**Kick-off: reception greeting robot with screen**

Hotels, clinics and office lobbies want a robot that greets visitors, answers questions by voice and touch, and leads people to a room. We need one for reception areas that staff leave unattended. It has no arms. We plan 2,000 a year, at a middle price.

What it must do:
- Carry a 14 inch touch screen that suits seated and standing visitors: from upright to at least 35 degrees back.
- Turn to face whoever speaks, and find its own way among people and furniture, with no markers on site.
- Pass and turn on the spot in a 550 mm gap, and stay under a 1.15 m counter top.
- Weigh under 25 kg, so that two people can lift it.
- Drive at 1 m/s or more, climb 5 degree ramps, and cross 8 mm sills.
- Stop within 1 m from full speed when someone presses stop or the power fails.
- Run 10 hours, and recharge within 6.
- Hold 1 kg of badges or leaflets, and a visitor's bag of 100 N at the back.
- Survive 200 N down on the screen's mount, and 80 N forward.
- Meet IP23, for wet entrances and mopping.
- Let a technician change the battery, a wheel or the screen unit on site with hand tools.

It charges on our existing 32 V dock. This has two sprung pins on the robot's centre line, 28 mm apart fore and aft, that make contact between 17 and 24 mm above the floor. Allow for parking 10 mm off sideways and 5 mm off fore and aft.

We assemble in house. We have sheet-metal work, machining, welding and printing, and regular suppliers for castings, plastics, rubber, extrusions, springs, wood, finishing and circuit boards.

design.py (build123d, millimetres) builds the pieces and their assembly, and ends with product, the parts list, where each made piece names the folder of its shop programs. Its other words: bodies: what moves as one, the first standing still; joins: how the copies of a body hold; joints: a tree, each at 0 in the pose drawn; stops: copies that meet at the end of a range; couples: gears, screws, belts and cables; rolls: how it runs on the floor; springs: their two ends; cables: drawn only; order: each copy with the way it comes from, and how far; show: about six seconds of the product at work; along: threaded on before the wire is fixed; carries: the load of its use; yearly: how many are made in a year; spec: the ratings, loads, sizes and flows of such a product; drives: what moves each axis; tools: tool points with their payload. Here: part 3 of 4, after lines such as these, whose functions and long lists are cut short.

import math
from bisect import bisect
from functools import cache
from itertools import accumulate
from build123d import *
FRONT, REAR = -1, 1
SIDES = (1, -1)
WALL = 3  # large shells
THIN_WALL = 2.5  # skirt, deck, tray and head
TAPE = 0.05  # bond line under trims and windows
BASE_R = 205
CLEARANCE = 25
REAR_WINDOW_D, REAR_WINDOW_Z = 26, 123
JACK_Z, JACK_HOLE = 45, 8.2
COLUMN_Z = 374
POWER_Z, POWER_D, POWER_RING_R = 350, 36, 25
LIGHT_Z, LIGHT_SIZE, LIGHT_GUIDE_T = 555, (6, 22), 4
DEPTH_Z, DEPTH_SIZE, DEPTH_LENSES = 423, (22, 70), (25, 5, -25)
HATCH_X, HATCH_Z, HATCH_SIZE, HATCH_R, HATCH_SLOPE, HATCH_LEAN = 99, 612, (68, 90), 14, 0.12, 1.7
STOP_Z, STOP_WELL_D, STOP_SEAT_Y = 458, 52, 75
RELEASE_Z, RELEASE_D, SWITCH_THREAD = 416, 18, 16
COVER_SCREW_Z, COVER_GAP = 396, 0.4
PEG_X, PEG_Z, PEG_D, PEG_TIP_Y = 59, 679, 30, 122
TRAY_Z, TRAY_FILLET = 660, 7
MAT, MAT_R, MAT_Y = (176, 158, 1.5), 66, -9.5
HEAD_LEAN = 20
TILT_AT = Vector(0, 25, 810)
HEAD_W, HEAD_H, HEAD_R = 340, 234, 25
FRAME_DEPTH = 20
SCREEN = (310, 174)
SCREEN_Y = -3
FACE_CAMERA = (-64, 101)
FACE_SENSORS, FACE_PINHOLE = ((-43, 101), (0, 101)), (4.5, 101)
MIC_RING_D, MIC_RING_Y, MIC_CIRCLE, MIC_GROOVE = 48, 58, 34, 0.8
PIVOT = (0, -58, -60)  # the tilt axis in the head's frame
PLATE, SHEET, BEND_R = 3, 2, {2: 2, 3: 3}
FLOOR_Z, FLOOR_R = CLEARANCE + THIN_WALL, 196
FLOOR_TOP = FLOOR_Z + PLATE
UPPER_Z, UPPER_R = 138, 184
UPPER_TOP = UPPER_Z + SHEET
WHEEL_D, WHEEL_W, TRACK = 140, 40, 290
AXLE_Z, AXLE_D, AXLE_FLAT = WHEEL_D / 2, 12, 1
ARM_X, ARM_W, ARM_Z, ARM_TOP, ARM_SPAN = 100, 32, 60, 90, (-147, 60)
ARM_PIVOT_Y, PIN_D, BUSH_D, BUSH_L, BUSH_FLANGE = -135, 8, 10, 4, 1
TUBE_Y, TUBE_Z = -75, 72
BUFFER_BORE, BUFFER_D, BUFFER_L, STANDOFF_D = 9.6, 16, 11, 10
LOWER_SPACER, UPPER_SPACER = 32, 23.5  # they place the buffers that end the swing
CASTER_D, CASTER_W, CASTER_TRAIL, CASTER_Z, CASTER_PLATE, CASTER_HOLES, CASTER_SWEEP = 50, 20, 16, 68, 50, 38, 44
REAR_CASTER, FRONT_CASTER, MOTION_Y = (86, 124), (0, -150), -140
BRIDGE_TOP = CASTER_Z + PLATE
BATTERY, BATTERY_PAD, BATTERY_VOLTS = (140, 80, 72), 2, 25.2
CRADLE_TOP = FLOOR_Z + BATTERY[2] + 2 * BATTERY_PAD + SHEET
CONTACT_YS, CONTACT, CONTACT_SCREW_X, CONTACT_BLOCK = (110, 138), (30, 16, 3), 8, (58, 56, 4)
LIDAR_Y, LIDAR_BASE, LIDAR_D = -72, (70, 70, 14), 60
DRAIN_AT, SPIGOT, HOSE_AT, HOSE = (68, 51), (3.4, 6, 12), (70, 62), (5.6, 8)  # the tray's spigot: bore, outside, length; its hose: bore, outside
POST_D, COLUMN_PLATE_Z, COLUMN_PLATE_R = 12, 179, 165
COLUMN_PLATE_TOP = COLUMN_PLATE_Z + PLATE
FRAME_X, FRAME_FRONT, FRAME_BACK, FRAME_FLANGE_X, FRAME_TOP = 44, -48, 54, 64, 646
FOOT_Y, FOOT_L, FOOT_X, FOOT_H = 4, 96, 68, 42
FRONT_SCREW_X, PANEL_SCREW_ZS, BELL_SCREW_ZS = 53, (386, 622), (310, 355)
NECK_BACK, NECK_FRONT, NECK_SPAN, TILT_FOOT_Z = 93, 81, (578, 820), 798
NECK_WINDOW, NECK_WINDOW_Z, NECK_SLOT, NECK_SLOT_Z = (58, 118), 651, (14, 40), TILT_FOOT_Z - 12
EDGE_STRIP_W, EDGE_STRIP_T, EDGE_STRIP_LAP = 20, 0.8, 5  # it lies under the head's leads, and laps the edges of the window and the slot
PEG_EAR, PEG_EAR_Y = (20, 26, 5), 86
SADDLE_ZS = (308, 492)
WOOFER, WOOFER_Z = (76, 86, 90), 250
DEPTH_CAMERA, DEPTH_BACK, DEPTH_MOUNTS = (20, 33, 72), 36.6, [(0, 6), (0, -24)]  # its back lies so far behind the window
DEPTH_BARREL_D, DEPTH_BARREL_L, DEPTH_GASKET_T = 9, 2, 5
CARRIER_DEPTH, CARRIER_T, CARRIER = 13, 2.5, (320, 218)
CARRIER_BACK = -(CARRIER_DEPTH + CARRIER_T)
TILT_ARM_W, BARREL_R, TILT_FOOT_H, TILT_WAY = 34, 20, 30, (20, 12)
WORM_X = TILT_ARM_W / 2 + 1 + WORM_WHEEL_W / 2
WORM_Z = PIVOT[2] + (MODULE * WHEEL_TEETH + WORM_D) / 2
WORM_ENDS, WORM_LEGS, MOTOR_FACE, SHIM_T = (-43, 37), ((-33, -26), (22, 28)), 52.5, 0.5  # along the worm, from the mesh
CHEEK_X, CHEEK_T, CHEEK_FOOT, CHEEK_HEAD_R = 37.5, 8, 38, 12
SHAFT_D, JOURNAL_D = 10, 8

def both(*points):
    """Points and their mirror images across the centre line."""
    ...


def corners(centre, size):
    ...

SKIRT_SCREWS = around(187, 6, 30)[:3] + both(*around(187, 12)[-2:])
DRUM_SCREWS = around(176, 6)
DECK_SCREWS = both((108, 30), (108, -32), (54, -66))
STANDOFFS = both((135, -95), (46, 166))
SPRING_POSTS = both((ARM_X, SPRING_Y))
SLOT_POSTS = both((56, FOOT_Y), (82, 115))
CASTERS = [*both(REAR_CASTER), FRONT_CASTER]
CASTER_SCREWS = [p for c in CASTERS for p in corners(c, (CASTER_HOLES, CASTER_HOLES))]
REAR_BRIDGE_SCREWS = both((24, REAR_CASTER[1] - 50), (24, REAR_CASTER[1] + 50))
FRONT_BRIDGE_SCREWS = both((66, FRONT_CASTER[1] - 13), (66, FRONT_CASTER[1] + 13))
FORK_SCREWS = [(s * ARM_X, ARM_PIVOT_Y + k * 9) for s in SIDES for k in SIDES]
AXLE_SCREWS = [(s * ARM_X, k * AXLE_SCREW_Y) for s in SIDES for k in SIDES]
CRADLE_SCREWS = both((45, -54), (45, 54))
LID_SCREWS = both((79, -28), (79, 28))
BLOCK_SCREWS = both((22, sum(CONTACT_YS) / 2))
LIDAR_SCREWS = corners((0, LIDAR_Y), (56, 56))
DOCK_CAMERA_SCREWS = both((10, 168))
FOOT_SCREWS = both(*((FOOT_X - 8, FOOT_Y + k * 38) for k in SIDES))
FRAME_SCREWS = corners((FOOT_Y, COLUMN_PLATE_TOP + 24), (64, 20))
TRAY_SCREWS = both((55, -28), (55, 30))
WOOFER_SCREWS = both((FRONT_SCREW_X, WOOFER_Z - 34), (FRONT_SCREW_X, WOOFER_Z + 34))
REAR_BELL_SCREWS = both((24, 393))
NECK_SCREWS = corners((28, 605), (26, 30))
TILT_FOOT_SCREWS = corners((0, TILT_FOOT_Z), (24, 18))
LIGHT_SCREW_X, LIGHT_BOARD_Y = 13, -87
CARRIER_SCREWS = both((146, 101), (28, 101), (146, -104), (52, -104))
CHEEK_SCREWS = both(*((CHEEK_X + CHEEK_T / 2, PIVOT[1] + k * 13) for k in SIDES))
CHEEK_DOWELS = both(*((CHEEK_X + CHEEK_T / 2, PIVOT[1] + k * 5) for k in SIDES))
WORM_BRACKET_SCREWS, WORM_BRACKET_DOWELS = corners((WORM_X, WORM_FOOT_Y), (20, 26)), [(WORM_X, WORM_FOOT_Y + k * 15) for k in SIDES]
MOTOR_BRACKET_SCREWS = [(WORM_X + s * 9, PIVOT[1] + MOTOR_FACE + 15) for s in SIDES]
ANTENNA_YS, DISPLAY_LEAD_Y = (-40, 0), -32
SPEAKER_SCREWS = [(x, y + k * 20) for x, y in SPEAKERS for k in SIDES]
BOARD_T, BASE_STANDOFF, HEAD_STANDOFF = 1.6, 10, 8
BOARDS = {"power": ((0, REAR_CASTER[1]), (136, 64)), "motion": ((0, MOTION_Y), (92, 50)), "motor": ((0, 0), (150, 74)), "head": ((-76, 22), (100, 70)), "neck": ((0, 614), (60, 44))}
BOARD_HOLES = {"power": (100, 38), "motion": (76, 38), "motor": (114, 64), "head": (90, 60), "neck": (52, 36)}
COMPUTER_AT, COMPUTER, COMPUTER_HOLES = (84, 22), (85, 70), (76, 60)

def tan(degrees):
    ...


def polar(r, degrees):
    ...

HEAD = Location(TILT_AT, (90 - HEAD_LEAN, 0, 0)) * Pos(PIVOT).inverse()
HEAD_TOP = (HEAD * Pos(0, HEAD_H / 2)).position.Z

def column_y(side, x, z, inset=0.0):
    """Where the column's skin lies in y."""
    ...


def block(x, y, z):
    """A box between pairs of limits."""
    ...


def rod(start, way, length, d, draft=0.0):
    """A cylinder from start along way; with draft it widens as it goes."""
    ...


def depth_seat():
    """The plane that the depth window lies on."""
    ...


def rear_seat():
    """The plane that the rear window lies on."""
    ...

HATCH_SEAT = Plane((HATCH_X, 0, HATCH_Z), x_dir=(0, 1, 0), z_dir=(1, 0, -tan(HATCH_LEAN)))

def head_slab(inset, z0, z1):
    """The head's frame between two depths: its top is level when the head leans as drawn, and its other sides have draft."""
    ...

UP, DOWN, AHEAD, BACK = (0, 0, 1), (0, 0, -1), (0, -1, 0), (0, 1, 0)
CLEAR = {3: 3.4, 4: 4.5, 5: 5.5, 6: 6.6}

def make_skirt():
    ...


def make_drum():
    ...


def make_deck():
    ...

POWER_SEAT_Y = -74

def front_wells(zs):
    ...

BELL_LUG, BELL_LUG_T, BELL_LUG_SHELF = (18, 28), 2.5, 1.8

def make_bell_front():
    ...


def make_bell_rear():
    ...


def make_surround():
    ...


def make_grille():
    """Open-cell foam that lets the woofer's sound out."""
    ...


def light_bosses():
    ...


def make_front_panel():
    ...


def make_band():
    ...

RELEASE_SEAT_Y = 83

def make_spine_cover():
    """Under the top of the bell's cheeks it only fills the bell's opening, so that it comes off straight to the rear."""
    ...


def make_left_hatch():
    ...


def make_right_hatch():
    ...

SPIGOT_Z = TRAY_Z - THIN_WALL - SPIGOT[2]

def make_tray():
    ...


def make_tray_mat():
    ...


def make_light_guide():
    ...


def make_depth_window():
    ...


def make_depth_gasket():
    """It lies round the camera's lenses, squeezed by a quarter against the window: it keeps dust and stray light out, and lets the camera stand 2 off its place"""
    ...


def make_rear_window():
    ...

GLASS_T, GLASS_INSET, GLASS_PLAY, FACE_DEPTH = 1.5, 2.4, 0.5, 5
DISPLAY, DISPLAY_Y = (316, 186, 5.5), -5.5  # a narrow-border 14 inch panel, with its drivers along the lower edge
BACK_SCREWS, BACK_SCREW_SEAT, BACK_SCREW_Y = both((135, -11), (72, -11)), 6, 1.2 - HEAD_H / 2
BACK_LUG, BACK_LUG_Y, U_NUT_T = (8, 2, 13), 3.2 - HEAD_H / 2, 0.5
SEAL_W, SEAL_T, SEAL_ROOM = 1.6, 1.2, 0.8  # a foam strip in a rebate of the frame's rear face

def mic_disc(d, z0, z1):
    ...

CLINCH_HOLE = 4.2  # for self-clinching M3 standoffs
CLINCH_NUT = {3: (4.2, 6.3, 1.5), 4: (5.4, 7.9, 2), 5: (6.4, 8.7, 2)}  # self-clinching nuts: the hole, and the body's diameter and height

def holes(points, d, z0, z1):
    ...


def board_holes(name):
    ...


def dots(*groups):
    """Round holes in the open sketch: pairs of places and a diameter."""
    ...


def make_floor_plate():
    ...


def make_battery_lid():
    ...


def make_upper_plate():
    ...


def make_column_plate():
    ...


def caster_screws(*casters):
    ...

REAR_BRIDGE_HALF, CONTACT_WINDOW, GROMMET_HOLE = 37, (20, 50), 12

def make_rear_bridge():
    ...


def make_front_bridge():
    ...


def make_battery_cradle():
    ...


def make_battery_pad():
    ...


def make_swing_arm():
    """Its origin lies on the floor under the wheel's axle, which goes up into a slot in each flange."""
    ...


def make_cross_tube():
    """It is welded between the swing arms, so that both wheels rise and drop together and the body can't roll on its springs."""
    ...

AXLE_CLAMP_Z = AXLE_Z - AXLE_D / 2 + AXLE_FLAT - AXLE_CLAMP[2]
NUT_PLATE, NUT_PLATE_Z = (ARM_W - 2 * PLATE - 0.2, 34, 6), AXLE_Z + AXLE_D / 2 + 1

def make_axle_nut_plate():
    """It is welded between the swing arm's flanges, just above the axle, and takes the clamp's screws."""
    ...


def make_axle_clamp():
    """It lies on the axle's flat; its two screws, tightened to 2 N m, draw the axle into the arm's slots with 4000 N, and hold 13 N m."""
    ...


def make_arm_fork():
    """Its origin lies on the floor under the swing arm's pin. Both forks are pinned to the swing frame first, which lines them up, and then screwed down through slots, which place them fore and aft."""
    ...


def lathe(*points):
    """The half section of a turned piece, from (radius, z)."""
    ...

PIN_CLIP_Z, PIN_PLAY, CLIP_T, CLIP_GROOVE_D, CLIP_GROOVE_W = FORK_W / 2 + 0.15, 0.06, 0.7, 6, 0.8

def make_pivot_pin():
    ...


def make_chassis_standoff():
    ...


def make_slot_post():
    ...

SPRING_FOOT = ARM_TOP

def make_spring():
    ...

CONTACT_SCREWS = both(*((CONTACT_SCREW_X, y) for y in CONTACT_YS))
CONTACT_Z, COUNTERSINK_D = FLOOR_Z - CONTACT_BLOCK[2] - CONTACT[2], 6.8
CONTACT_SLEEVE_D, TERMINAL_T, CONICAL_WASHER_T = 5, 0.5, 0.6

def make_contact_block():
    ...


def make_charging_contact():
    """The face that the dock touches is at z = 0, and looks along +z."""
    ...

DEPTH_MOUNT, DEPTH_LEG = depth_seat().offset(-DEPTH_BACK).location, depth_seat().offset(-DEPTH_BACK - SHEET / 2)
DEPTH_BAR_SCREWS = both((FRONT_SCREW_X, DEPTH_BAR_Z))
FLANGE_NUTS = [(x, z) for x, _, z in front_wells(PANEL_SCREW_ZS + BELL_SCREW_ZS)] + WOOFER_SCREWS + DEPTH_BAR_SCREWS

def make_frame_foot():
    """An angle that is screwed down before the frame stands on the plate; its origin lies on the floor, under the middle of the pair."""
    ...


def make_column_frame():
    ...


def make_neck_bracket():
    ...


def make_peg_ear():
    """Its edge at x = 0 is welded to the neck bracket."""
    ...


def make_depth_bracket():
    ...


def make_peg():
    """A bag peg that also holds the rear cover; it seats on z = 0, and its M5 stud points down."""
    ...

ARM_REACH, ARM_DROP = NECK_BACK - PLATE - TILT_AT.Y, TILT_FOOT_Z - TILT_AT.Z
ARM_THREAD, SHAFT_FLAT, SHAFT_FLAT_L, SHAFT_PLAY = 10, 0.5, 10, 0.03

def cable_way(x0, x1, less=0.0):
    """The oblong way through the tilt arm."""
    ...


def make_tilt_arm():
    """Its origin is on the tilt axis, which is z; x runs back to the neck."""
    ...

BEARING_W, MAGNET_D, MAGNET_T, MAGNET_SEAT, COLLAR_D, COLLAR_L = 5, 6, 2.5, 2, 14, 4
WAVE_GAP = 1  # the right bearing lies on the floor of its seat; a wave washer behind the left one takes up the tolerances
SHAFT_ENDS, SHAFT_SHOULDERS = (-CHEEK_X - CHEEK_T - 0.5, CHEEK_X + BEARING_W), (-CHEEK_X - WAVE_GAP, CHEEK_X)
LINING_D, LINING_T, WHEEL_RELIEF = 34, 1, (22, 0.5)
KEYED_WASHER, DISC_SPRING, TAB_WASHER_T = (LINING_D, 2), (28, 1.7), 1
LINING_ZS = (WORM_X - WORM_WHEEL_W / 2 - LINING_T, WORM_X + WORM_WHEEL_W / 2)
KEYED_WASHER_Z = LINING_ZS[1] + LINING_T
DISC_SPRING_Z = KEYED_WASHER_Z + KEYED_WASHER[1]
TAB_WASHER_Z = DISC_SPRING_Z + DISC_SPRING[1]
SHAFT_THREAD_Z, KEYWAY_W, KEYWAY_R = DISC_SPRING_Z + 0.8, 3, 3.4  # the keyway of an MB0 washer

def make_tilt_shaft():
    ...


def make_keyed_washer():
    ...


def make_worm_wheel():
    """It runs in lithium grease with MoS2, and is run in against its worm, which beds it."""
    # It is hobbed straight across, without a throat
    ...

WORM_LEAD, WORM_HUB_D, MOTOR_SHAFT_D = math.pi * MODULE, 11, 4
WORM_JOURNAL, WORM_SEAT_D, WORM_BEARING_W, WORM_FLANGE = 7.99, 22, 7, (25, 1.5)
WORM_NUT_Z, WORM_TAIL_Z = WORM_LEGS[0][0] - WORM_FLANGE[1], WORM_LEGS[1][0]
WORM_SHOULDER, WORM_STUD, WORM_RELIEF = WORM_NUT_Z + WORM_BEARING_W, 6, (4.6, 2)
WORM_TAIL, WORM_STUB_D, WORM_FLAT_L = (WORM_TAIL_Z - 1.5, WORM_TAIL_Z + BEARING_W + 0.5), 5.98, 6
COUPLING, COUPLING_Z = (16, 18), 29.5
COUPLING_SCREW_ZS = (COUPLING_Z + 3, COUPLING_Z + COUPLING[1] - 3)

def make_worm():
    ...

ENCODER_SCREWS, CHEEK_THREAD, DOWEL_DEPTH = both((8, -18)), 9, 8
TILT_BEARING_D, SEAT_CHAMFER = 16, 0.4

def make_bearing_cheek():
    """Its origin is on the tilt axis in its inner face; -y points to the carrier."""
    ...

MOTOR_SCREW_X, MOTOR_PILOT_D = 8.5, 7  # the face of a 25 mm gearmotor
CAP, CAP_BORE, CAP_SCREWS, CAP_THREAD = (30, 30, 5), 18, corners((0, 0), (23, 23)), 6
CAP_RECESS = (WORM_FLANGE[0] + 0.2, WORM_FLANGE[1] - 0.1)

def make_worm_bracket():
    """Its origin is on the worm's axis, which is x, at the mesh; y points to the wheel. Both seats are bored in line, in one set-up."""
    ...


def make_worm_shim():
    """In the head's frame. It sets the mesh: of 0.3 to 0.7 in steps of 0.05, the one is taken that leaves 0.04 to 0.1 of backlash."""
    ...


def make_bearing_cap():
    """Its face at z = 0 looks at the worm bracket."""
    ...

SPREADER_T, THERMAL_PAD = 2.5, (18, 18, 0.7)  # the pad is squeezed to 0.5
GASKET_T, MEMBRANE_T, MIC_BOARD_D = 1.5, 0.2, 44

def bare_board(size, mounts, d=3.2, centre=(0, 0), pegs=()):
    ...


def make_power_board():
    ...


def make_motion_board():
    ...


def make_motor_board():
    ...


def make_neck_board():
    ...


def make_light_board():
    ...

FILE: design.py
# ---------------------------------------------------------------- bought parts
def turned(*points):
    with BuildPart() as part:
        revolve(lathe(*points), Axis.Z)
    return part.part


def ring(bore, d, z0, z1):
    return turned((bore / 2, z0), (d / 2, z0), (d / 2, z1), (bore / 2, z1))


def hexagon(across_flats, z0, z1):
    with BuildPart() as part:
        with BuildSketch(Plane.XY.offset(z0)):
            RegularPolygon(across_flats / 2, 6, major_radius=False)
        extrude(amount=z1 - z0)
    return part.part


SCREW_HEADS = {"ISO7380": {3: (5.7, 1.65), 4: (7.6, 2.2), 5: (9.5, 2.75), 6: (10.5, 3.3)}, "ISO7045": {2.5: (5, 2.1), 3: (5.6, 2.4)},
               "TAPPING": {2.9: (5.5, 2.4)}}


@cache
def screw(name):
    """A standard screw by its name; the face that bears is at z = 0."""
    kind, size = name.split()
    d, length = map(float, size.lstrip("M").split("x"))
    r = d / 2
    point = [(0, -length), (0.1 * d, -length), (r, 0.8 * d - length)] if kind == "TAPPING" else [(0, -length), (0.38 * d, -length), (r, 0.12 * d - length)]
    if kind == "ISO4026":
        return turned(*point, (r, 0), (0, 0)) - hexagon(r, -0.5 * d, 0)
    if kind == "ISO10642":
        return turned(*point, (r, -0.62 * d), (1.12 * d, 0), (0, 0)) - hexagon(0.66 * d, -0.44 * d, 0)
    wide, high = SCREW_HEADS[kind][d]
    head = turned(*point, (r, 0), (wide / 2, 0), (wide / 2, 0.3 * high), (0.42 * wide, 0.65 * high), (0.24 * wide, high), (0, high))
    if kind == "ISO7380":
        return head - hexagon(0.62 * d, 0.4 * high, high)
    return head - block((-0.45 * d, 0.45 * d), (-0.1 * d, 0.1 * d), (0.4 * high, high)) - block((-0.1 * d, 0.1 * d), (-0.45 * d, 0.45 * d), (0.4 * high, high))


def nut(d, across_flats, high):
    return hexagon(across_flats, 0, high) - rod((0, 0, 0), UP, high, d)


def clinch_nut(d):
    shank, body, high = CLINCH_NUT[d]
    return turned((d / 2, -0.9), (shank / 2, -0.9), (shank / 2, 0), (body / 2, 0), (body / 2, high), (d / 2, high))


def lock_nut(d, across_flats, high, overall):
    return nut(d, across_flats, high) + ring(d, 0.9 * across_flats, high, overall)


def grommet():
    r = GROMMET_HOLE / 2
    return turned((3.5, -3), (r - 0.5, -3), (r + 0.7, -0.5), (r + 0.7, 0), (r, 0), (r, PLATE), (r + 2, PLATE), (r + 2, PLATE + 2.5), (3.5, PLATE + 2.5))


def ring_terminal():
    """Its barrel is bent upright, between a contact's two screws."""
    barrel = Pos(-CONTACT_SCREW_X, 0) * ring(2.5, 3.6, 0, 7)
    return ring(3.2, 7, 0, TERMINAL_T) + block((1.5 - CONTACT_SCREW_X, -3), (-1, 1), (0, TERMINAL_T)) + barrel


def drain_hose():
    """From the tray's spigot down the column, and out through the floor."""
    top, low = Vector(*DRAIN_AT, SPIGOT_Z + SPIGOT[2] - 2), Vector(*HOSE_AT, CLEARANCE - 3)
    bends = [top - Vector(0, 0, 40), Vector(*HOSE_AT, COLUMN_Z - 60)]
    with BuildPart() as hose:
        with BuildLine() as way:
            FilletPolyline(top, *bends, low, radius=200)
        with BuildSketch(Plane(top)):
            Circle(HOSE[1] / 2)
            Circle(HOSE[0] / 2, mode=Mode.SUBTRACT)
        sweep(path=way.line)
    return hose.part


def cable_saddle():
    """It is stuck on z = 0; cables run along y, and go in through the slit in its top."""
    hoop = block((-12, 12), (-2.5, 2.5), (0, 23)) - block((-10.5, 10.5), (-3, 3), (1.5, 21.5)) - block((-0.5, 0.5), (-3, 3), (20, 24))
    return rounded_box((26, 14, 1.5)) + hoop


def edge_strip():
    low, high = NECK_WINDOW_Z + NECK_WINDOW[1] / 2 - EDGE_STRIP_LAP, NECK_SLOT_Z - NECK_SLOT[1] / 2 + EDGE_STRIP_LAP
    return block((-EDGE_STRIP_W / 2, EDGE_STRIP_W / 2), (NECK_BACK, NECK_BACK + EDGE_STRIP_T), (low, high))


def e_clip():
    return ring(CLIP_GROOVE_D, 12, 0, CLIP_T) - block((0, 7), (-2.6, 2.6), (0, CLIP_T))


def flanged_bush():
    r, seat = PIN_D / 2 + 0.015, BUSH_D / 2 + 0.02
    return turned((r, BUSH_FLANGE - BUSH_L), (seat, BUSH_FLANGE - BUSH_L), (seat, 0), (7.5, 0), (7.5, BUSH_FLANGE), (r, BUSH_FLANGE))


# Hub motor: z is the axle, and points outward.
RIM_R, HUB_BEARING_ZS = 60, (-WHEEL_W / 2, 10)
AXLE_SHOULDER, AXLE_END = ARM_X + ARM_W / 2 - TRACK / 2, ARM_X - ARM_W / 2 - TRACK / 2


def hub_stator():
    r = AXLE_D / 2
    body = turned((0, AXLE_END), (r - 0.6, AXLE_END), (r - 0.01, AXLE_END + 0.6), (r - 0.01, AXLE_SHOULDER), (8, AXLE_SHOULDER), (8, -20), (r, -20), (r, -12), (8, -12), (8, -3),
                  (34, -3), (34, -10), (51.5, -10), (51.5, 10), (34, 10), (34, 3), (8, 3), (8, 10), (r, 10), (r, 17.5), (0, 17.5))
    slots = [block((39, 53), (-2, 2), (-11, 11)).moved(Rot(0, 0, 20 * k)) for k in range(18)]
    return body - block((-r, r), (AXLE_FLAT - r, -8), (AXLE_END, AXLE_SHOULDER - 4)) - slots


def hub_rim():
    return turned((56, -17), (RIM_R, -17), (RIM_R, 20), (0, 20), (0, 18.5), (12, 18.5), (12, 18), (14, 18), (14, 10), (17, 10), (17, 17), (56, 17))


def hub_cover():
    return turned((14, -20), (RIM_R, -20), (RIM_R, -17), (17, -17), (17, -12), (14, -12))


def tyre():
    with BuildPart() as part:
        add(ring(2 * RIM_R, WHEEL_D, 1 - WHEEL_W / 2, WHEEL_W / 2 - 1))
        fillet(edges().filter_by(GeomType.CIRCLE).group_by(SortBy.RADIUS)[-1], 6)
    return part.part


# Caster: z is the swivel, the mounting face is at z = 0, and the wheel trails toward +y.
CASTER_AXLE = (0, CASTER_TRAIL, CASTER_D / 2 - CASTER_Z)


def caster_plate():
    with BuildPart() as part:
        with BuildSketch():
            RectangleRounded(CASTER_PLATE, CASTER_PLATE, 5)
            dots((corners((0, 0), (CASTER_HOLES, CASTER_HOLES)), CLEAR[4]))
        extrude(amount=-2.5)
        add(turned((0, -2.5), (16, -2.5), (16, -6), (4, -6), (4, -12.1), (7, -12.1), (7, -14), (0, -14)))
    return part.part


def caster_fork():
    half = CASTER_W / 2 + 0.1
    with BuildPart() as part:
        with BuildSketch(Plane.YZ.offset(half), Plane.YZ.offset(-half - 2)):
            Polygon((-11, -9), (11, -9), (CASTER_TRAIL + 6, CASTER_AXLE[2]), (CASTER_TRAIL + 3, CASTER_AXLE[2] - 6), (CASTER_TRAIL - 5, CASTER_AXLE[2] - 5), align=None)
        extrude(amount=2)
        add(ring(8.1, 34, -12, -6.05))
        add(rod((-half - 3, *CASTER_AXLE[1:]), (1, 0, 0), 2 * half + 6, 6))
    return part.part


def caster_wheel():
    with BuildPart() as part:
        add(ring(6.1, CASTER_D, -CASTER_W / 2, CASTER_W / 2))
        fillet(edges().filter_by(GeomType.CIRCLE).group_by(SortBy.RADIUS)[-1], 4)
    return part.part


def rounded_box(size, z0=0.0, r=3.0, centre=(0, 0)):
    with BuildPart() as part:
        with BuildSketch(Plane.XY.offset(z0)):
            with Locations(centre):
                RectangleRounded(size[0], size[1], r)
        extrude(amount=size[2])
    return part.part


LIDAR_MOUNTS = [(x, y - LIDAR_Y) for x, y in LIDAR_SCREWS]
DOCK_CAMERA_Y = DOCK_CAMERA_SCREWS[0][1]


def lidar():
    high = COLUMN_PLATE_Z - UPPER_TOP - 1.5
    turret = turned((0, 0), (LIDAR_D / 2, 0), (LIDAR_D / 2, high - 2), (LIDAR_D / 2 - 2, high), (0, high))
    return rounded_box(LIDAR_BASE, r=6) + turret - holes(LIDAR_MOUNTS, 3, 0, 7)


def dock_camera():
    """It hangs under z = 0 and looks along +y."""
    return rounded_box((30, 24, 25), -25) + rod((0, 0, REAR_WINDOW_Z - UPPER_Z), BACK, 22, 9) - holes([(x, 0) for x, _ in DOCK_CAMERA_SCREWS], 3, -7, 0)


def depth_camera():
    wide, deep, high = DEPTH_CAMERA
    r, tip = DEPTH_BARREL_D / 2, deep + DEPTH_BARREL_L
    lens = turned((0, deep), (r, deep), (r, tip), (3.4, tip), (2.6, tip - 0.9), (1.4, tip - 0.5), (0, tip - 0.4))
    return rounded_box((wide, high, deep), r=6) + [Pos(0, y) * lens for y in DEPTH_LENSES] - holes(DEPTH_MOUNTS, 3, 0, 7)


def woofer():
    """Its ears lie on z = 0, and its cone looks along +z."""
    wide, deep, high = WOOFER
    ears = [rounded_box((2 * FRAME_FLANGE_X - 6, 14, 3), centre=(0, z - WOOFER_Z)) for _, z in WOOFER_SCREWS[::2]]
    cone = turned((0, 15), (32, 15), (32, 13), (28, 13), (10, 5), (0, 8))
    return rounded_box((wide, high, deep), 14 - deep, 5) + ears - cone - holes([(x, z - WOOFER_Z) for x, z in WOOFER_SCREWS], CLEAR[4], 0, 3)


def speaker():
    cone = turned((0, 17), (13, 17), (13, 15), (4, 12), (0, 13))
    return rounded_box((30, 30, 16)) + rounded_box((9, 49, 2), r=4) - cone - holes([(0, 20), (0, -20)], CLEAR[3], 0, 2)


def panel_switch(head, thread_d, body_d, deep):
    """A round switch whose head stands on z = 0."""
    return turned((0, -deep), (body_d / 2, -deep), (body_d / 2, -10), (thread_d / 2, -10), (thread_d / 2, 0), *head)


STOP_CAP_D, STOP_DEEP, POWER_DEEP, RELEASE_DEEP = 28, 30, 24, 25


def stop_cap():
    r = STOP_CAP_D / 2
    return turned((0, 6), (6, 6), (6, 11), (r, 11), (r, 16), (r - 3, 18.5), (0, 19))


def power_button():
    r = POWER_D / 2
    return panel_switch([(r, 0), (r, 6.5), (r - 3, 8), (7, 9), (6, 8.4), (4, 9.4), (0, 10)], 22, 18, POWER_DEEP)


MOTOR_D, MOTOR_L = 25, 64


def gearmotor():
    """Its face lies on z = 0, and its shaft points down."""
    bore, spigot = MOTOR_SHAFT_D / 2 + 0.03, MOTOR_PILOT_D / 2 - 0.03
    body = turned((0, 3), (bore, 3), (bore, -2.5), (spigot, -2.5), (spigot, 0), (MOTOR_D / 2, 0), (MOTOR_D / 2, 26), (12.2, 26), (12.2, MOTOR_L - 3), (4, MOTOR_L - 3), (4, MOTOR_L), (0, MOTOR_L))
    return body - holes(both((MOTOR_SCREW_X, 0)), 3, 0, 5)


def gearmotor_shaft():
    return rod((0, 0, 2.95), DOWN, 15.5, MOTOR_SHAFT_D - 0.01) - block((MOTOR_SHAFT_D / 2 - 0.5, 3), (-3, 3), (-13, -4.5))


def worm_bearing_outer():
    r, (flange, t) = WORM_SEAT_D / 2, WORM_FLANGE
    return turned((6.3, 0), (flange / 2, 0), (flange / 2, t), (r, t), (r, WORM_BEARING_W), (6.3, WORM_BEARING_W))


def coupling():
    """In the worm's frame: two hubs with a set screw each, and the sliding disc between them."""
    r, z0, z1, (near, far) = COUPLING[0] / 2, COUPLING_Z, COUPLING_Z + COUPLING[1], COUPLING_SCREW_ZS
    body = turned((0, z0), (r, z0), (r, z0 + 6.5), (r - 0.5, z0 + 6.5), (r - 0.5, z1 - 6.5), (r, z1 - 6.5), (r, z1), (0, z1))
    return body - [rod((0, 0, z0), UP, 8, 6), rod((0, 0, z1), DOWN, 8, MOTOR_SHAFT_D)] - [rod((0, 0, z), (1, 0, 0), r, 3) for z in (near, far)]


def slotted_nut():
    return ring(SHAFT_D, 18, 0, 4) - [block((7, 10), (-1.5, 1.5), (0, 4)).moved(Rot(0, 0, 90 * k)) for k in range(4)]


def tab_washer():
    """Its inner tab lies in the shaft's keyway, and one outer tab is bent into a slot of the nut."""
    half = KEYWAY_W / 2 - 0.1
    return ring(SHAFT_D + 0.1, 19, 0, TAB_WASHER_T) + block((-6, -KEYWAY_R - 0.1), (-half, half), (0, TAB_WASHER_T)) + block((7.1, 8.1), (-half, half), (0, TAB_WASHER_T + 2.5))


def wave_washer():
    """Three waves of 0.2 strip, as high as when it is free."""
    rims = [Edge.make_spline([Vector(*polar(r, 30 * k), 0.55 * math.cos(k * math.pi / 2) + WAVE_GAP / 2 - 0.1) for k in range(12)], periodic=True) for r in (6.2, 7.85)]
    return Solid.extrude(Face.make_surface_from_curves(*rims), (0, 0, 0.2))


def dowel():
    return turned((0, 0), (1.2, 0), (1.5, 0.3), (1.5, 7.7), (1.2, 8), (0, 8))


def encoder_magnet():
    """Its poles lie across its diameter, so that the sensor on the axis reads its angle."""
    with BuildPart() as magnet:
        Cylinder(MAGNET_D / 2, MAGNET_T, align=(Align.CENTER, Align.CENTER, Align.MIN))
        chamfer(edges().filter_by(GeomType.CIRCLE), 0.3)
    return magnet.part


def cable_sleeve():
    """It lines the mouth of the tilt arm's way, where the harness flexes; it is slit, and goes round the leads once their plugs are through."""
    x0, x1 = -BARREL_R - 0.5, 10
    return cable_way(x0, x1, -0.05) - cable_way(x0, x1, 1) - block((x0, x1), (ARM_DROP, ARM_DROP - TILT_WAY[1]), (-0.15, 0.15))


def head_seal():
    """It lies in the frame's rebate, and follows the notch round the strip's tongue; as thick as when it is free."""
    front, rear = SEAL_ROOM - FRAME_DEPTH, SEAL_ROOM - FRAME_DEPTH - SEAL_T
    loop = head_slab(THIN_WALL - SEAL_W, front, rear) - head_slab(THIN_WALL, front + 1, rear - 1) - mic_lining(2 * MIC_GROOVE - 2 * SEAL_T, 5, -2)
    bow = mic_lining(2 * MIC_GROOVE + 0.02, 2.3, 0.9) - mic_lining(2 * MIC_GROOVE - 2 * SEAL_T, 5, -2) - block((-40, 40), (0, 200), (rear, -90))
    return loop + bow


def mic_lining(more, low, high):
    return mic_disc(MIC_RING_D + more, HEAD_TOP - low, HEAD_TOP - high).moved(HEAD.inverse())


def u_nut():
    """It is pushed over a lug's end; z is its thread, and its outer leg lies on z = 0."""
    half, end, thick = BACK_LUG[0] / 2 - 0.5, BACK_LUG[2] - FRAME_DEPTH - BACK_SCREWS[0][1], BACK_LUG[1] + 0.1
    clip = block((-half, half), (-3.5, end + U_NUT_T), (0, thick + 2 * U_NUT_T)) - block((-5, 5), (-4, end), (U_NUT_T, thick + U_NUT_T))
    return clip + rod((0, 0, thick + U_NUT_T), UP, 2, 4.2) - rod((0, 0, 0), UP, U_NUT_T, CLEAR[3]) - rod((0, 0, 1), UP, 5, 3)


def active_area():
    return rounded_box((*SCREEN, GLASS_T), -GLASS_T, 0.5, (0, SCREEN_Y))


def display():
    """The panel of the laminated screen unit, with the glass over its active area."""
    return rounded_box(DISPLAY, -GLASS_T - DISPLAY[2], 1, (0, DISPLAY_Y)) + active_area()


def cover_glass():
    """The black border of the screen unit, with its clear spots for the camera and the sensors."""
    glass = rounded_box((HEAD_W - 2 * GLASS_INSET, HEAD_H - 2 * GLASS_INSET, GLASS_T), -GLASS_T, HEAD_R - GLASS_INSET - 0.1)
    return glass - active_area() - holes([FACE_CAMERA], 11, -GLASS_T, 0) - holes(FACE_SENSORS, 3, -GLASS_T, 0) - holes([FACE_PINHOLE], 1.5, -GLASS_T, 0)


def face_camera():
    """It is taped behind the frame's face, at z = 0, with its lens in the hole."""
    return rounded_box((42, 20, 7), -7, 2, (8, 0)) + turned((0, 0), (5.7, 0), (5.7, 2), (3.5, 2), (3, 1.2), (0, 1.8))


COMPUTER_SOCKETS = {"camera": -24, "microphones": -8, "depth camera": 8, "head board": 24}  # along its top edge

def computer():
    """Its underside is z = 0; the processor hangs under it, on the thermal pad."""
    gap = HEAD_STANDOFF - CARRIER_T - SPREADER_T - 0.5
    parts = [rounded_box((18, 18, gap), -gap, 0.5), rounded_box((42, 40, 3), BOARD_T, 1, (4, 0))]
    sockets = [rounded_box((*size, 6), BOARD_T, 0.5, at) for size, at in (((4, 30), (-40, 0)), ((30, 6), (0, -32)), *(((12, 6), (x, 32)) for x in COMPUTER_SOCKETS.values()))]
    return bare_board(COMPUTER, corners((0, 0), COMPUTER_HOLES)) + parts + sockets


# ---------------------------------------------------------------- where each copy stands
LEFT, RIGHT = (1, 0, 0), (-1, 0, 0)


def facing(point, way, x_dir=None):
    return Plane(point, x_dir=x_dir, z_dir=way).location


def on_level(points, z, way=UP):
    return [facing((*p, z), way) for p in points]


def on_face(points, y, way):
    return [facing((x, y, z), way) for x, z in points]


def on_sides(points, x, outward=1):
    return [facing((s * x, y, z), (outward * s, 0, 0)) for s in SIDES for y, z in points]


def in_head(places):
    return [HEAD * p for p in places]


def behind(point, z):
    """A place on the back of the head's carrier; its z points to the rear."""
    return HEAD * facing((*point, z), DOWN, RIGHT)


def of_head(way):
    return tuple(round(v, 4) for v in (Location(orientation=HEAD.orientation) * Pos(way)).position)


FACE, NAPE, CROWN, CHIN = of_head(UP), of_head(DOWN), of_head(BACK), of_head(AHEAD)
HUBS = [facing((s * TRACK / 2, 0, AXLE_Z), (s, 0, 0), (0, s, 0)) for s in SIDES]
PINS = [facing((s * ARM_X, ARM_PIVOT_Y, AXLE_Z), (s, 0, 0), DOWN) for s in SIDES]
CASTER_PLACES = [Pos(*c, CASTER_Z) for c in CASTERS]
TILT = facing(TILT_AT, LEFT, BACK)
TILT_CHEEKS = in_head(facing((s * CHEEK_X, *PIVOT[1:]), (s, 0, 0), (0, -s, 0)) for s in SIDES)
TILT_BEARINGS = [TILT_CHEEKS[0], TILT_CHEEKS[1] * Pos(0, 0, WAVE_GAP)]
WORM, WORM_BRACKET = (HEAD * facing((WORM_X, PIVOT[1], WORM_Z), *ways) for ways in ((BACK, DOWN), (RIGHT, BACK)))
MOTOR = HEAD * facing((WORM_X, PIVOT[1] + MOTOR_FACE, WORM_Z), BACK, LEFT)
BEARING_CAP = WORM * Pos(0, 0, WORM_NUT_Z + CAP_RECESS[1])
WHEEL_PHASE = -HEAD_LEAN  # a tooth of the worm wheel points at the worm
ENCODER_GAP = 4
ENCODER = TILT_CHEEKS[1] * Pos(0, 0, CHEEK_T + ENCODER_GAP + BOARD_T) * Rot(0, 180, 0)
LIGHT = facing((0, LIGHT_BOARD_Y + BOARD_T, LIGHT_Z), AHEAD, LEFT)
MIC_CEILING = HEAD_TOP - 3.3
MICS = facing((0, MIC_RING_Y, MIC_CEILING - MEMBRANE_T - GASKET_T), DOWN, LEFT)
BOARD_PLACES = {"power": Pos(*BOARDS["power"][0], CASTER_Z + BASE_STANDOFF), "motion": Pos(*BOARDS["motion"][0], CASTER_Z + BASE_STANDOFF),
                "motor": Pos(*BOARDS["motor"][0], CRADLE_TOP - SHEET + BASE_STANDOFF), "head": behind(BOARDS["head"][0], -CARRIER_DEPTH - HEAD_STANDOFF),
                "neck": facing((0, FRAME_BACK - SHEET + BASE_STANDOFF, BOARDS["neck"][0][1]), BACK, RIGHT), "encoder": ENCODER, "light": LIGHT, "microphone": MICS}
COMPUTER_PLACE = behind(COMPUTER_AT, -CARRIER_DEPTH - HEAD_STANDOFF)
POWER_PLACE, STOP_PLACE, RELEASE_PLACE = facing((0, POWER_SEAT_Y, POWER_Z), AHEAD), facing((0, STOP_SEAT_Y, STOP_Z), BACK), facing((0, RELEASE_SEAT_Y, RELEASE_Z), BACK)
RIGHT_HATCH_SEAT = Plane((-HATCH_X, 0, HATCH_Z), x_dir=AHEAD, z_dir=(-1, 0, -tan(HATCH_LEAN)))
JACK_PLACE = facing((0, BASE_R - 0.5, JACK_Z), BACK, UP)
ANTENNAS = in_head(facing((s * (HEAD_W / 2 - THIN_WALL - 8 * tan(1)), y, -12), (-s, 0, -tan(1)), BACK) for y in ANTENNA_YS for s in SIDES)


def on_board(name):
    return [BOARD_PLACES[name] * Pos(*p, BOARD_T) for p in corners((0, 0), BOARD_HOLES[name])]


SEALING_WASHER_T = 1
# Each kind of screw: its standard name, and the faces that its heads or their washers lie on. Screws into metal have a thread-locking patch.
SCREWS = {
    "Skirt screw": ("ISO7380 M3x6", on_level(SKIRT_SCREWS, CLEARANCE, DOWN)),
    "Bridge screw": ("ISO7380 M5x8", on_level(REAR_BRIDGE_SCREWS + FRONT_BRIDGE_SCREWS, FLOOR_TOP + PLATE)),
    "Caster screw": ("ISO7380 M4x8", on_level(CASTER_SCREWS, CASTER_Z - 2.5, DOWN)),
    "Fork screw": ("ISO7380 M5x10", on_level(FORK_SCREWS, FLOOR_Z, DOWN)),
    "Axle screw": ("ISO7380 M5x25", on_level(AXLE_SCREWS, AXLE_CLAMP_Z, DOWN)),
    "Lid screw": ("ISO7380 M4x8", on_level(LID_SCREWS, CLEARANCE, DOWN)),
    "Cradle screw": ("ISO7380 M4x8", on_level(CRADLE_SCREWS, FLOOR_TOP + SHEET)),
    "Contact screw": ("ISO10642 M3x16", on_level(CONTACT_SCREWS, CONTACT_Z, DOWN)),
    "Contact block screw": ("ISO7380 M4x10", on_level(BLOCK_SCREWS, FLOOR_Z - CONTACT_BLOCK[2], DOWN)),
    "Base board screw": ("ISO7045 M3x6", on_board("power") + on_board("motion") + on_board("motor")),
    "Lower standoff screw": ("ISO7380 M5x12", on_level(STANDOFFS + SPRING_POSTS, FLOOR_Z, DOWN)),
    "Upper standoff screw": ("ISO7380 M5x10", on_level(STANDOFFS + SPRING_POSTS, UPPER_TOP)),
    "Lidar screw": ("ISO7045 M3x8", on_level(LIDAR_SCREWS, UPPER_Z, DOWN)),
    "Dock camera screw": ("ISO7045 M3x8", on_level(DOCK_CAMERA_SCREWS, UPPER_TOP)),
    "Lower post screw": ("ISO7380 M6x10", on_level(SLOT_POSTS, UPPER_Z, DOWN)),
    "Front post screw": ("ISO7380 M6x14", on_level(SLOT_POSTS[:2], COLUMN_PLATE_TOP + PLATE)),
    "Rear post screw": ("ISO7380 M6x12", on_level(SLOT_POSTS[2:], COLUMN_PLATE_TOP)),
    "Drum screw": ("ISO7380 M4x8", on_level(DRUM_SCREWS, UPPER_TOP + 2.5)),
    "Deck screw": ("ISO7045 M3x6", on_level(DECK_SCREWS, UPPER_TOP + 2.5)),
    "Foot screw": ("ISO7380 M5x10", on_level(FOOT_SCREWS, COLUMN_PLATE_TOP + PLATE)),
    "Frame screw": ("ISO7380 M5x8", on_sides(FRAME_SCREWS, FRAME_X + PLATE)),
    "Neck board screw": ("ISO7045 M3x6", on_board("neck")),
    "Neck screw": ("ISO7380 M5x8", on_sides(NECK_SCREWS, FRAME_X + PLATE)),
    "Tray screw": ("ISO7380 M4x8", on_level(TRAY_SCREWS, FRAME_TOP + 2.5 + SEALING_WASHER_T)),
    "Tilt arm screw": ("ISO7380 M4x10", on_face(TILT_FOOT_SCREWS, NECK_BACK, BACK)),
    "Spine foot screw": ("ISO7045 M3x6", on_face([(0, COVER_SCREW_Z)], FRAME_BACK + 2.5, BACK)),
    "Rear bell screw": ("ISO7380 M4x8", on_face(REAR_BELL_SCREWS, FRAME_BACK + BELL_LUG_T, BACK)),
    "Woofer screw": ("ISO7380 M4x8", on_face(WOOFER_SCREWS, FRAME_FRONT - 3, AHEAD)),
    "Depth camera screw": ("ISO7045 M3x8", [DEPTH_MOUNT * p for p in on_level(DEPTH_MOUNTS, -SHEET, DOWN)]),
    "Depth bracket screw": ("ISO7380 M4x8", on_face(DEPTH_BAR_SCREWS, FRAME_FRONT - SHEET, AHEAD)),
    "Light board screw": ("TAPPING 2.9x9.5", [facing((x, y + BOARD_T, z), BACK) for x, y, z in light_bosses()]),
    "Panel screw": ("ISO7380 M4x8", [facing((x, y - 2.5, z), AHEAD) for x, y, z in front_wells(PANEL_SCREW_ZS)]),
    "Front bell screw": ("ISO7380 M4x8", [facing((x, y - 2.5, z), AHEAD) for x, y, z in front_wells(BELL_SCREW_ZS)]),
    "Shaft set screw": ("ISO4026 M4x10", [TILT * facing((SHAFT_FLAT - SHAFT_D / 2 - 10, 0, 0), RIGHT)]),
    "Coupling screw": ("ISO4026 M3x5", [WORM * facing((d / 2 - SHAFT_FLAT + 5, 0, z), LEFT) for d, z in zip((WORM_STUB_D, MOTOR_SHAFT_D), COUPLING_SCREW_ZS)]),
    "Motor screw": ("ISO7380 M3x6", [MOTOR * p for p in on_level(both((MOTOR_SCREW_X, 0)), -SHEET, DOWN)]),
    "Motor bracket screw": ("ISO7380 M4x8", in_head(on_level(MOTOR_BRACKET_SCREWS, -CARRIER_DEPTH))),
    "Bearing cap screw": ("ISO7380 M3x10", [BEARING_CAP * p for p in on_level(CAP_SCREWS, -CAP[2], DOWN)]),
    "Worm bracket screw": ("ISO7380 M4x10", in_head(on_level(WORM_BRACKET_SCREWS, -CARRIER_DEPTH))),
    "Cheek screw": ("ISO7380 M4x10", in_head(on_level(CHEEK_SCREWS, -CARRIER_DEPTH))),
    "Encoder screw": ("ISO7045 M2.5x12", [ENCODER * p for p in on_level(ENCODER_SCREWS, 0, DOWN)]),
    "Head board screw": ("ISO7045 M3x6", on_board("head") + [COMPUTER_PLACE * Pos(*p, BOARD_T) for p in corners((0, 0), COMPUTER_HOLES)]),
    "Speaker screw": ("ISO7045 M3x6", [behind(p, CARRIER_BACK - 2) for p in SPEAKER_SCREWS]),
    "Carrier screw": ("TAPPING 2.9x9.5", [behind(p, CARRIER_BACK) for p in CARRIER_SCREWS]),
    "Head back screw": ("ISO7380 M3x8", in_head(on_face(BACK_SCREWS, BACK_SCREW_Y, AHEAD))),
}
# The screws that carry the column, the head and the depth camera through thin metal lie on ribbed lock washers, and those that hold the large shells on spring washers,
# which follow the plastic as it creeps. Each washer: its kind, its standard, and its bore, outside and thickness.
LOCK_WASHERS = {d: ("lock washer", f"ribbed lock washer DIN 9250 S M{d}", size) for d, size in ((3, (3.2, 5.5, 0.45)), (4, (4.3, 7, 0.5)), (6, (6.4, 10, 0.7)))}
SPRING_WASHER = ("spring washer", "curved spring washer DIN 137 A M4", (4.3, 8, 0.5))
WASHERS = {"Lower post screw": LOCK_WASHERS[6], "Rear post screw": LOCK_WASHERS[6], "Tilt arm screw": LOCK_WASHERS[4], "Worm bracket screw": LOCK_WASHERS[4], "Cheek screw": LOCK_WASHERS[4],
           "Depth camera screw": LOCK_WASHERS[3], **dict.fromkeys(("Drum screw", "Rear bell screw", "Panel screw", "Front bell screw"), SPRING_WASHER)}
# Each kind of self-clinching nut: its thread, the sheet that it is pressed into, and its places.
NUTS = {
    "Bridge nut": (5, "Floor plate", on_level(REAR_BRIDGE_SCREWS + FRONT_BRIDGE_SCREWS, FLOOR_Z, DOWN)),
    "Cradle nut": (4, "Floor plate", on_level(CRADLE_SCREWS, FLOOR_Z, DOWN)),
    "Floor nut": (4, "Floor plate", on_level(LID_SCREWS + BLOCK_SCREWS, FLOOR_TOP)),
    "Rear caster nut": (4, "Rear bridge", on_level(caster_screws(*both(REAR_CASTER)), BRIDGE_TOP)),
    "Front caster nut": (4, "Front bridge", on_level(caster_screws(FRONT_CASTER), BRIDGE_TOP)),
    "Fork nut": (5, "Arm fork", on_level(FORK_SCREWS, FLOOR_TOP + PLATE)),
    "Deck nut": (3, "Upper plate", on_level(DECK_SCREWS, UPPER_Z, DOWN)),
    "Foot nut": (5, "Column plate", on_level(FOOT_SCREWS, COLUMN_PLATE_Z, DOWN)),
    "Spine nut": (3, "Column frame", on_face([(0, COVER_SCREW_Z)], FRAME_BACK - SHEET, AHEAD)),
    "Rear bell nut": (4, "Column frame", on_face(REAR_BELL_SCREWS, FRAME_BACK - SHEET, AHEAD)),
    "Drum nut": (4, "Upper plate", on_level(DRUM_SCREWS, UPPER_Z, DOWN)),
    "Flange nut": (4, "Column frame", on_face(FLANGE_NUTS, FRAME_FRONT + SHEET, BACK)),
    "Frame nut": (5, "Column frame", on_sides(FRAME_SCREWS, FRAME_X - SHEET, -1)),
    "Neck nut": (5, "Column frame", on_sides(NECK_SCREWS, FRAME_X - SHEET, -1)),
    "Tray nut": (4, "Column frame", on_level(TRAY_SCREWS, FRAME_TOP - SHEET, DOWN)),
    "Speaker nut": (3, "Head carrier", in_head(on_level(SPEAKER_SCREWS, -CARRIER_DEPTH))),
    "Motor bracket nut": (4, "Motor bracket", [behind(p, CARRIER_BACK - SHEET) for p in MOTOR_BRACKET_SCREWS]),
}
BASE_STANDOFFS = on_level(board_holes("power") + board_holes("motion"), CASTER_Z) + on_level(board_holes("motor"), CRADLE_TOP - SHEET)


def copies(piece, places):
    return [place * piece for place in places]


def screws(kind):
    name, places = SCREWS[kind]
    lift = WASHERS[kind][2][2] if kind in WASHERS else 0
    return copies(screw(name), [place * Pos(0, 0, lift) for place in places])


def washers(kind):
    bore, d, t = WASHERS[kind][2]
    return copies(ring(bore, d, 0, t), SCREWS[kind][1])


def nuts(kind):
    d, _, places = NUTS[kind]
    return copies(clinch_nut(d), places)


def hub_bearings(bore, d):
    return copies(ring(bore, d, 0, 8), [hub * Pos(0, 0, z) for hub in HUBS for z in HUB_BEARING_ZS])


if __name__ == "__main__":
    assembly = Compound(children=[
        Location() * make_floor_plate(),  # Floor plate-1
        *nuts("Bridge nut"),  # Bridge nut
        *nuts("Cradle nut"),  # Cradle nut
        *nuts("Floor nut"),  # Floor nut
        Location() * make_skirt(),  # Skirt-1
        Location() * make_rear_bridge(),  # Rear bridge-1
        *nuts("Rear caster nut"),  # Rear caster nut
        facing((CONTACT_WINDOW[0], REAR_CASTER[1] + REAR_BRIDGE_HALF - PLATE, CONTACT_WINDOW[1]), BACK) * grommet(),  # Grommet-1
        Location() * make_front_bridge(),  # Front bridge-1
        *nuts("Front caster nut"),  # Front caster nut
        *copies(caster_plate(), CASTER_PLACES),  # Caster plate
        *copies(caster_fork(), CASTER_PLACES),  # Caster fork
        *copies(caster_wheel(), [p * facing(CASTER_AXLE, LEFT) for p in CASTER_PLACES]),  # Caster wheel
        Location() * make_contact_block(),  # Contact block-1
        *copies(make_charging_contact(), [facing((0, y, CONTACT_Z), DOWN, LEFT) for y in CONTACT_YS]),  # Charging contact
        *copies(ring(3.2, CONTACT_SLEEVE_D, -CONTACT_BLOCK[2], 0), on_level(CONTACT_SCREWS, FLOOR_Z)),  # Contact sleeve
        *copies(ring_terminal(), [Pos(*p, FLOOR_Z) for p in CONTACT_SCREWS[::2]]),  # Ring terminal
        *copies(ring(3.2, 7, 0, TERMINAL_T), on_level(CONTACT_SCREWS[1::2], FLOOR_Z)),  # Contact washer
        *copies(ring(3.2, 7, 0, CONICAL_WASHER_T), on_level(CONTACT_SCREWS, FLOOR_Z + TERMINAL_T)),  # Conical washer
        *copies(lock_nut(3, 5.5, 2.4, 4), on_level(CONTACT_SCREWS, FLOOR_Z + TERMINAL_T + CONICAL_WASHER_T)),  # Terminal nut
        JACK_PLACE * (turned((0, -13), (3.25, -13), (3.25, -8), (4, -8), (4, 0), (5, 0), (5, 2), (2.8, 2), (2.8, -7), (1, -7), (1, 0), (0, 0))),  # Charging jack-1
        JACK_PLACE * Pos(0, 0, -THIN_WALL - 4.45) * nut(8, 13, 4),  # Jack nut-1
        *copies(make_arm_fork(), [Pos(s * ARM_X, ARM_PIVOT_Y) for s in SIDES]),  # Arm fork
        *nuts("Fork nut"),  # Fork nut
        *copies(make_swing_arm(), [Pos(s * ARM_X, 0) for s in SIDES]),  # Swing arm
        Pos(0, TUBE_Y, TUBE_Z) * make_cross_tube(),  # Cross tube-1
        *copies(make_axle_nut_plate(), [Pos(s * ARM_X, 0, NUT_PLATE_Z) for s in SIDES]),  # Axle nut plate
        *copies(make_axle_clamp(), [Pos(s * ARM_X, 0, AXLE_CLAMP_Z) for s in SIDES]),  # Axle clamp
        *copies(flanged_bush(), [p * facing((0, 0, s * ARM_W / 2), (0, 0, s)) for p in PINS for s in SIDES]),  # Pivot bush
        *copies(make_pivot_pin(), PINS),  # Pivot pin
        *copies(e_clip(), [p * facing((0, 0, s * PIN_CLIP_Z), (0, 0, s), LEFT) for p in PINS for s in SIDES]),  # Pivot clip
        *copies(hub_stator(), HUBS),  # Hub stator
        *copies(hub_rim(), HUBS),  # Hub rim
        *copies(ring(104, 112, -11, 11), HUBS),  # Hub magnet ring
        *copies(hub_cover(), HUBS),  # Hub cover
        *copies(ring(16, 44, -9, -5), HUBS),  # Hub encoder
        *hub_bearings(AXLE_D, 17.1),  # Hub bearing inner ring
        *hub_bearings(17.2, 28),  # Hub bearing outer ring
        *copies(tyre(), HUBS),  # Tyre
        *copies(ring(STANDOFF_D + 0.2, BUFFER_D, 0, LOWER_SPACER), on_level(SPRING_POSTS, FLOOR_TOP)),  # Lower spacer
        *copies(ring(STANDOFF_D + 0.2, BUFFER_D, 0, UPPER_SPACER), on_level(SPRING_POSTS, UPPER_Z, DOWN)),  # Upper spacer
        *copies(ring(BUFFER_BORE, BUFFER_D, 0, BUFFER_L), on_level(SPRING_POSTS, FLOOR_TOP + LOWER_SPACER) + on_level(SPRING_POSTS, UPPER_Z - UPPER_SPACER, DOWN)),  # Buffer
        *copies(make_spring(), [Pos(*p, SPRING_FOOT) for p in SPRING_POSTS]),  # Spring
        *copies(make_chassis_standoff(), [Pos(*p, FLOOR_TOP) for p in STANDOFFS + SPRING_POSTS]),  # Chassis standoff
        *copies(make_battery_pad(), [Pos(0, 0, FLOOR_Z), Pos(0, 0, CRADLE_TOP - SHEET - BATTERY_PAD - 1)]),  # Battery pad
        Pos(0, 0, FLOOR_Z + BATTERY_PAD) * rounded_box(BATTERY),  # Battery-1
        Location() * make_battery_lid(),  # Battery lid-1
        Location() * make_battery_cradle(),  # Battery cradle-1
        *copies(ring(3, CLINCH_HOLE, 0, BASE_STANDOFF), BASE_STANDOFFS),  # Base board standoff
        BOARD_PLACES["power"] * make_power_board(),  # Power board-1
        BOARD_PLACES["motion"] * make_motion_board(),  # Motion board-1
        BOARD_PLACES["motor"] * make_motor_board(),  # Motor board-1
        Location() * make_upper_plate(),  # Upper plate-1
        *nuts("Drum nut"),  # Drum nut
        *nuts("Deck nut"),  # Deck nut
        Pos(0, LIDAR_Y, UPPER_TOP) * lidar(),  # Lidar-1
        Pos(0, DOCK_CAMERA_Y, UPPER_Z) * dock_camera(),  # Dock camera-1
        *copies(make_slot_post(), [Pos(*p, UPPER_TOP) for p in SLOT_POSTS]),  # Slot post
        Location() * make_drum(),  # Drum-1
        rear_seat().offset(TAPE).location * make_rear_window(),  # Rear window-1
        Location() * make_deck(),  # Deck-1
        Location() * make_column_plate(),  # Column plate-1
        *nuts("Foot nut"),  # Foot nut
        *copies(make_frame_foot(), [Location((0, FOOT_Y, 0), (0, 0, turn)) for turn in (0, 180)]),  # Frame foot
        Location() * make_column_frame(),  # Column frame-1
        *nuts("Frame nut"),  # Frame nut
        *nuts("Tray nut"),  # Tray nut
        *nuts("Flange nut"),  # Flange nut
        *nuts("Neck nut"),  # Neck nut
        *nuts("Spine nut"),  # Spine nut
        *nuts("Rear bell nut"),  # Rear bell nut
        *copies(cable_saddle(), [facing((0, FRAME_BACK - SHEET, z), AHEAD, LEFT) for z in SADDLE_ZS]),  # Cable saddle
        *copies(ring(3, CLINCH_HOLE, 0, BASE_STANDOFF), on_face(board_holes("neck"), FRAME_BACK - SHEET, BACK)),  # Neck board standoff
        BOARD_PLACES["neck"] * make_neck_board(),  # Neck board-1
        Location() * make_neck_bracket(),  # Neck bracket-1
        *copies(make_peg_ear(), [facing((s * (FRAME_X + PLATE), NECK_FRONT, PEG_Z), BACK, (s, 0, 0)) for s in SIDES]),  # Peg ear
        Location() * edge_strip(),  # Edge strip-1
        facing((0, FRAME_FRONT, WOOFER_Z), AHEAD, LEFT) * woofer(),  # Woofer-1
        Location() * make_depth_bracket(),  # Depth bracket-1
        DEPTH_MOUNT * depth_camera(),  # Depth camera-1
        DEPTH_MOUNT * Pos(0, 0, DEPTH_CAMERA[1]) * make_depth_gasket(),  # Depth gasket-1
        Location() * make_tray(),  # Tray-1
        *copies(ring(4.1, 8, 0, SEALING_WASHER_T), on_level(TRAY_SCREWS, FRAME_TOP + 2.5)),  # Sealing washer
        Location() * drain_hose(),  # Drain hose-1
        Pos(0, MAT_Y, TRAY_Z) * make_tray_mat(),  # Tray mat-1
        Location() * make_spine_cover(),  # Spine cover-1
        STOP_PLACE * panel_switch([(11, 0), (11, 6), (0, 6)], SWITCH_THREAD, 15, STOP_DEEP),  # Stop switch-1
        STOP_PLACE * stop_cap(),  # Stop cap-1
        STOP_PLACE * Pos(0, 0, -WALL - 3) * nut(SWITCH_THREAD, 19, 3),  # Stop nut-1
        RELEASE_PLACE * panel_switch([(RELEASE_D / 2, 0), (RELEASE_D / 2, 3), (RELEASE_D / 2 - 2, 4.5), (0, 5)], SWITCH_THREAD, 15, RELEASE_DEEP),  # Release button-1
        RELEASE_PLACE * Pos(0, 0, -WALL - 3) * nut(SWITCH_THREAD, 19, 3),  # Release nut-1

        *copies(make_peg(), on_face(both((PEG_X, PEG_Z)), PEG_EAR_Y + 2.5, BACK)),  # Peg
        Location() * make_bell_rear(),  # Rear bell-1
        Location() * make_front_panel(),  # Front panel-1
        facing((0, column_y(FRONT, 0, LIGHT_Z) + 3.6, LIGHT_Z), AHEAD, LEFT) * make_light_guide(),  # Light guide-1
        LIGHT * make_light_board(),  # Light board-1
        depth_seat().offset(TAPE).location * make_depth_window(),  # Depth window-1
        Location() * make_band(),  # Band-1
        HATCH_SEAT.location * make_left_hatch(),  # Left hatch-1
        RIGHT_HATCH_SEAT.location * make_right_hatch(),  # Right hatch-1
        Location() * make_bell_front(),  # Front bell-1
        POWER_PLACE * power_button(),  # Power button-1
        POWER_PLACE * Pos(0, 0, -WALL - 3) * nut(22, 25, 3),  # Power nut-1
        Location() * make_surround(),  # Surround-1
        Location() * make_grille(),  # Grille-1
        TILT * make_tilt_arm(),  # Tilt arm-1
        TILT * cable_sleeve(),  # Cable sleeve-1
        TILT * make_tilt_shaft(),  # Tilt shaft-1
        *copies(ring(10.2, LINING_D, 0, LINING_T), [TILT * Pos(0, 0, z) for z in LINING_ZS]),  # Friction washer
        TILT * Pos(0, 0, WORM_X) * Rot(0, 0, WHEEL_PHASE) * make_worm_wheel(),  # Worm wheel-1
        TILT * Pos(0, 0, KEYED_WASHER_Z) * make_keyed_washer(),  # Keyed washer-1
        TILT * Pos(0, 0, DISC_SPRING_Z) * ring(10.2, DISC_SPRING[0], 0, DISC_SPRING[1]),  # Disc spring-1
        TILT * Pos(0, 0, TAB_WASHER_Z) * tab_washer(),  # Tab washer-1
        TILT * Pos(0, 0, TAB_WASHER_Z + TAB_WASHER_T) * slotted_nut(),  # Clutch nut-1
        TILT * Pos(0, 0, SHAFT_ENDS[0] + MAGNET_SEAT - MAGNET_T) * encoder_magnet(),  # Encoder magnet-1
        *copies(ring(JOURNAL_D, 10.6, 0, BEARING_W), TILT_BEARINGS),  # Tilt bearing inner ring
        *copies(ring(10.7, TILT_BEARING_D, 0, BEARING_W), TILT_BEARINGS),  # Tilt bearing outer ring
        TILT_CHEEKS[0] * Pos(0, 0, BEARING_W) * wave_washer(),  # Wave washer-1
        *copies(make_bearing_cheek(), TILT_CHEEKS),  # Bearing cheek
        *copies(dowel(), [behind(p, -CARRIER_DEPTH) for p in CHEEK_DOWELS]),  # Cheek dowel
        *copies(dowel(), [behind(p, -CARRIER_DEPTH) for p in WORM_BRACKET_DOWELS]),  # Bracket dowel
        HEAD * make_worm_shim(),  # Worm shim-1
        WORM_BRACKET * make_worm_bracket(),  # Worm bracket-1
        WORM * Pos(0, 0, WORM_TAIL_Z) * ring(JOURNAL_D, 10.6, 0, BEARING_W),  # Tail bearing inner ring-1
        WORM * Pos(0, 0, WORM_TAIL_Z) * ring(10.7, TILT_BEARING_D, 0, BEARING_W),  # Tail bearing outer ring-1
        WORM * make_worm(),  # Worm-1
        WORM * Pos(0, 0, WORM_NUT_Z) * ring(8, 12.5, 0, WORM_BEARING_W),  # Worm bearing inner ring-1
        WORM * Pos(0, 0, WORM_NUT_Z) * worm_bearing_outer(),  # Worm bearing outer ring-1
        WORM * facing((0, 0, WORM_NUT_Z), DOWN) * lock_nut(WORM_STUD, 10, 5.2, 7),  # Worm nut-1
        BEARING_CAP * make_bearing_cap(),  # Bearing cap-1
        WORM * coupling(),  # Coupling-1
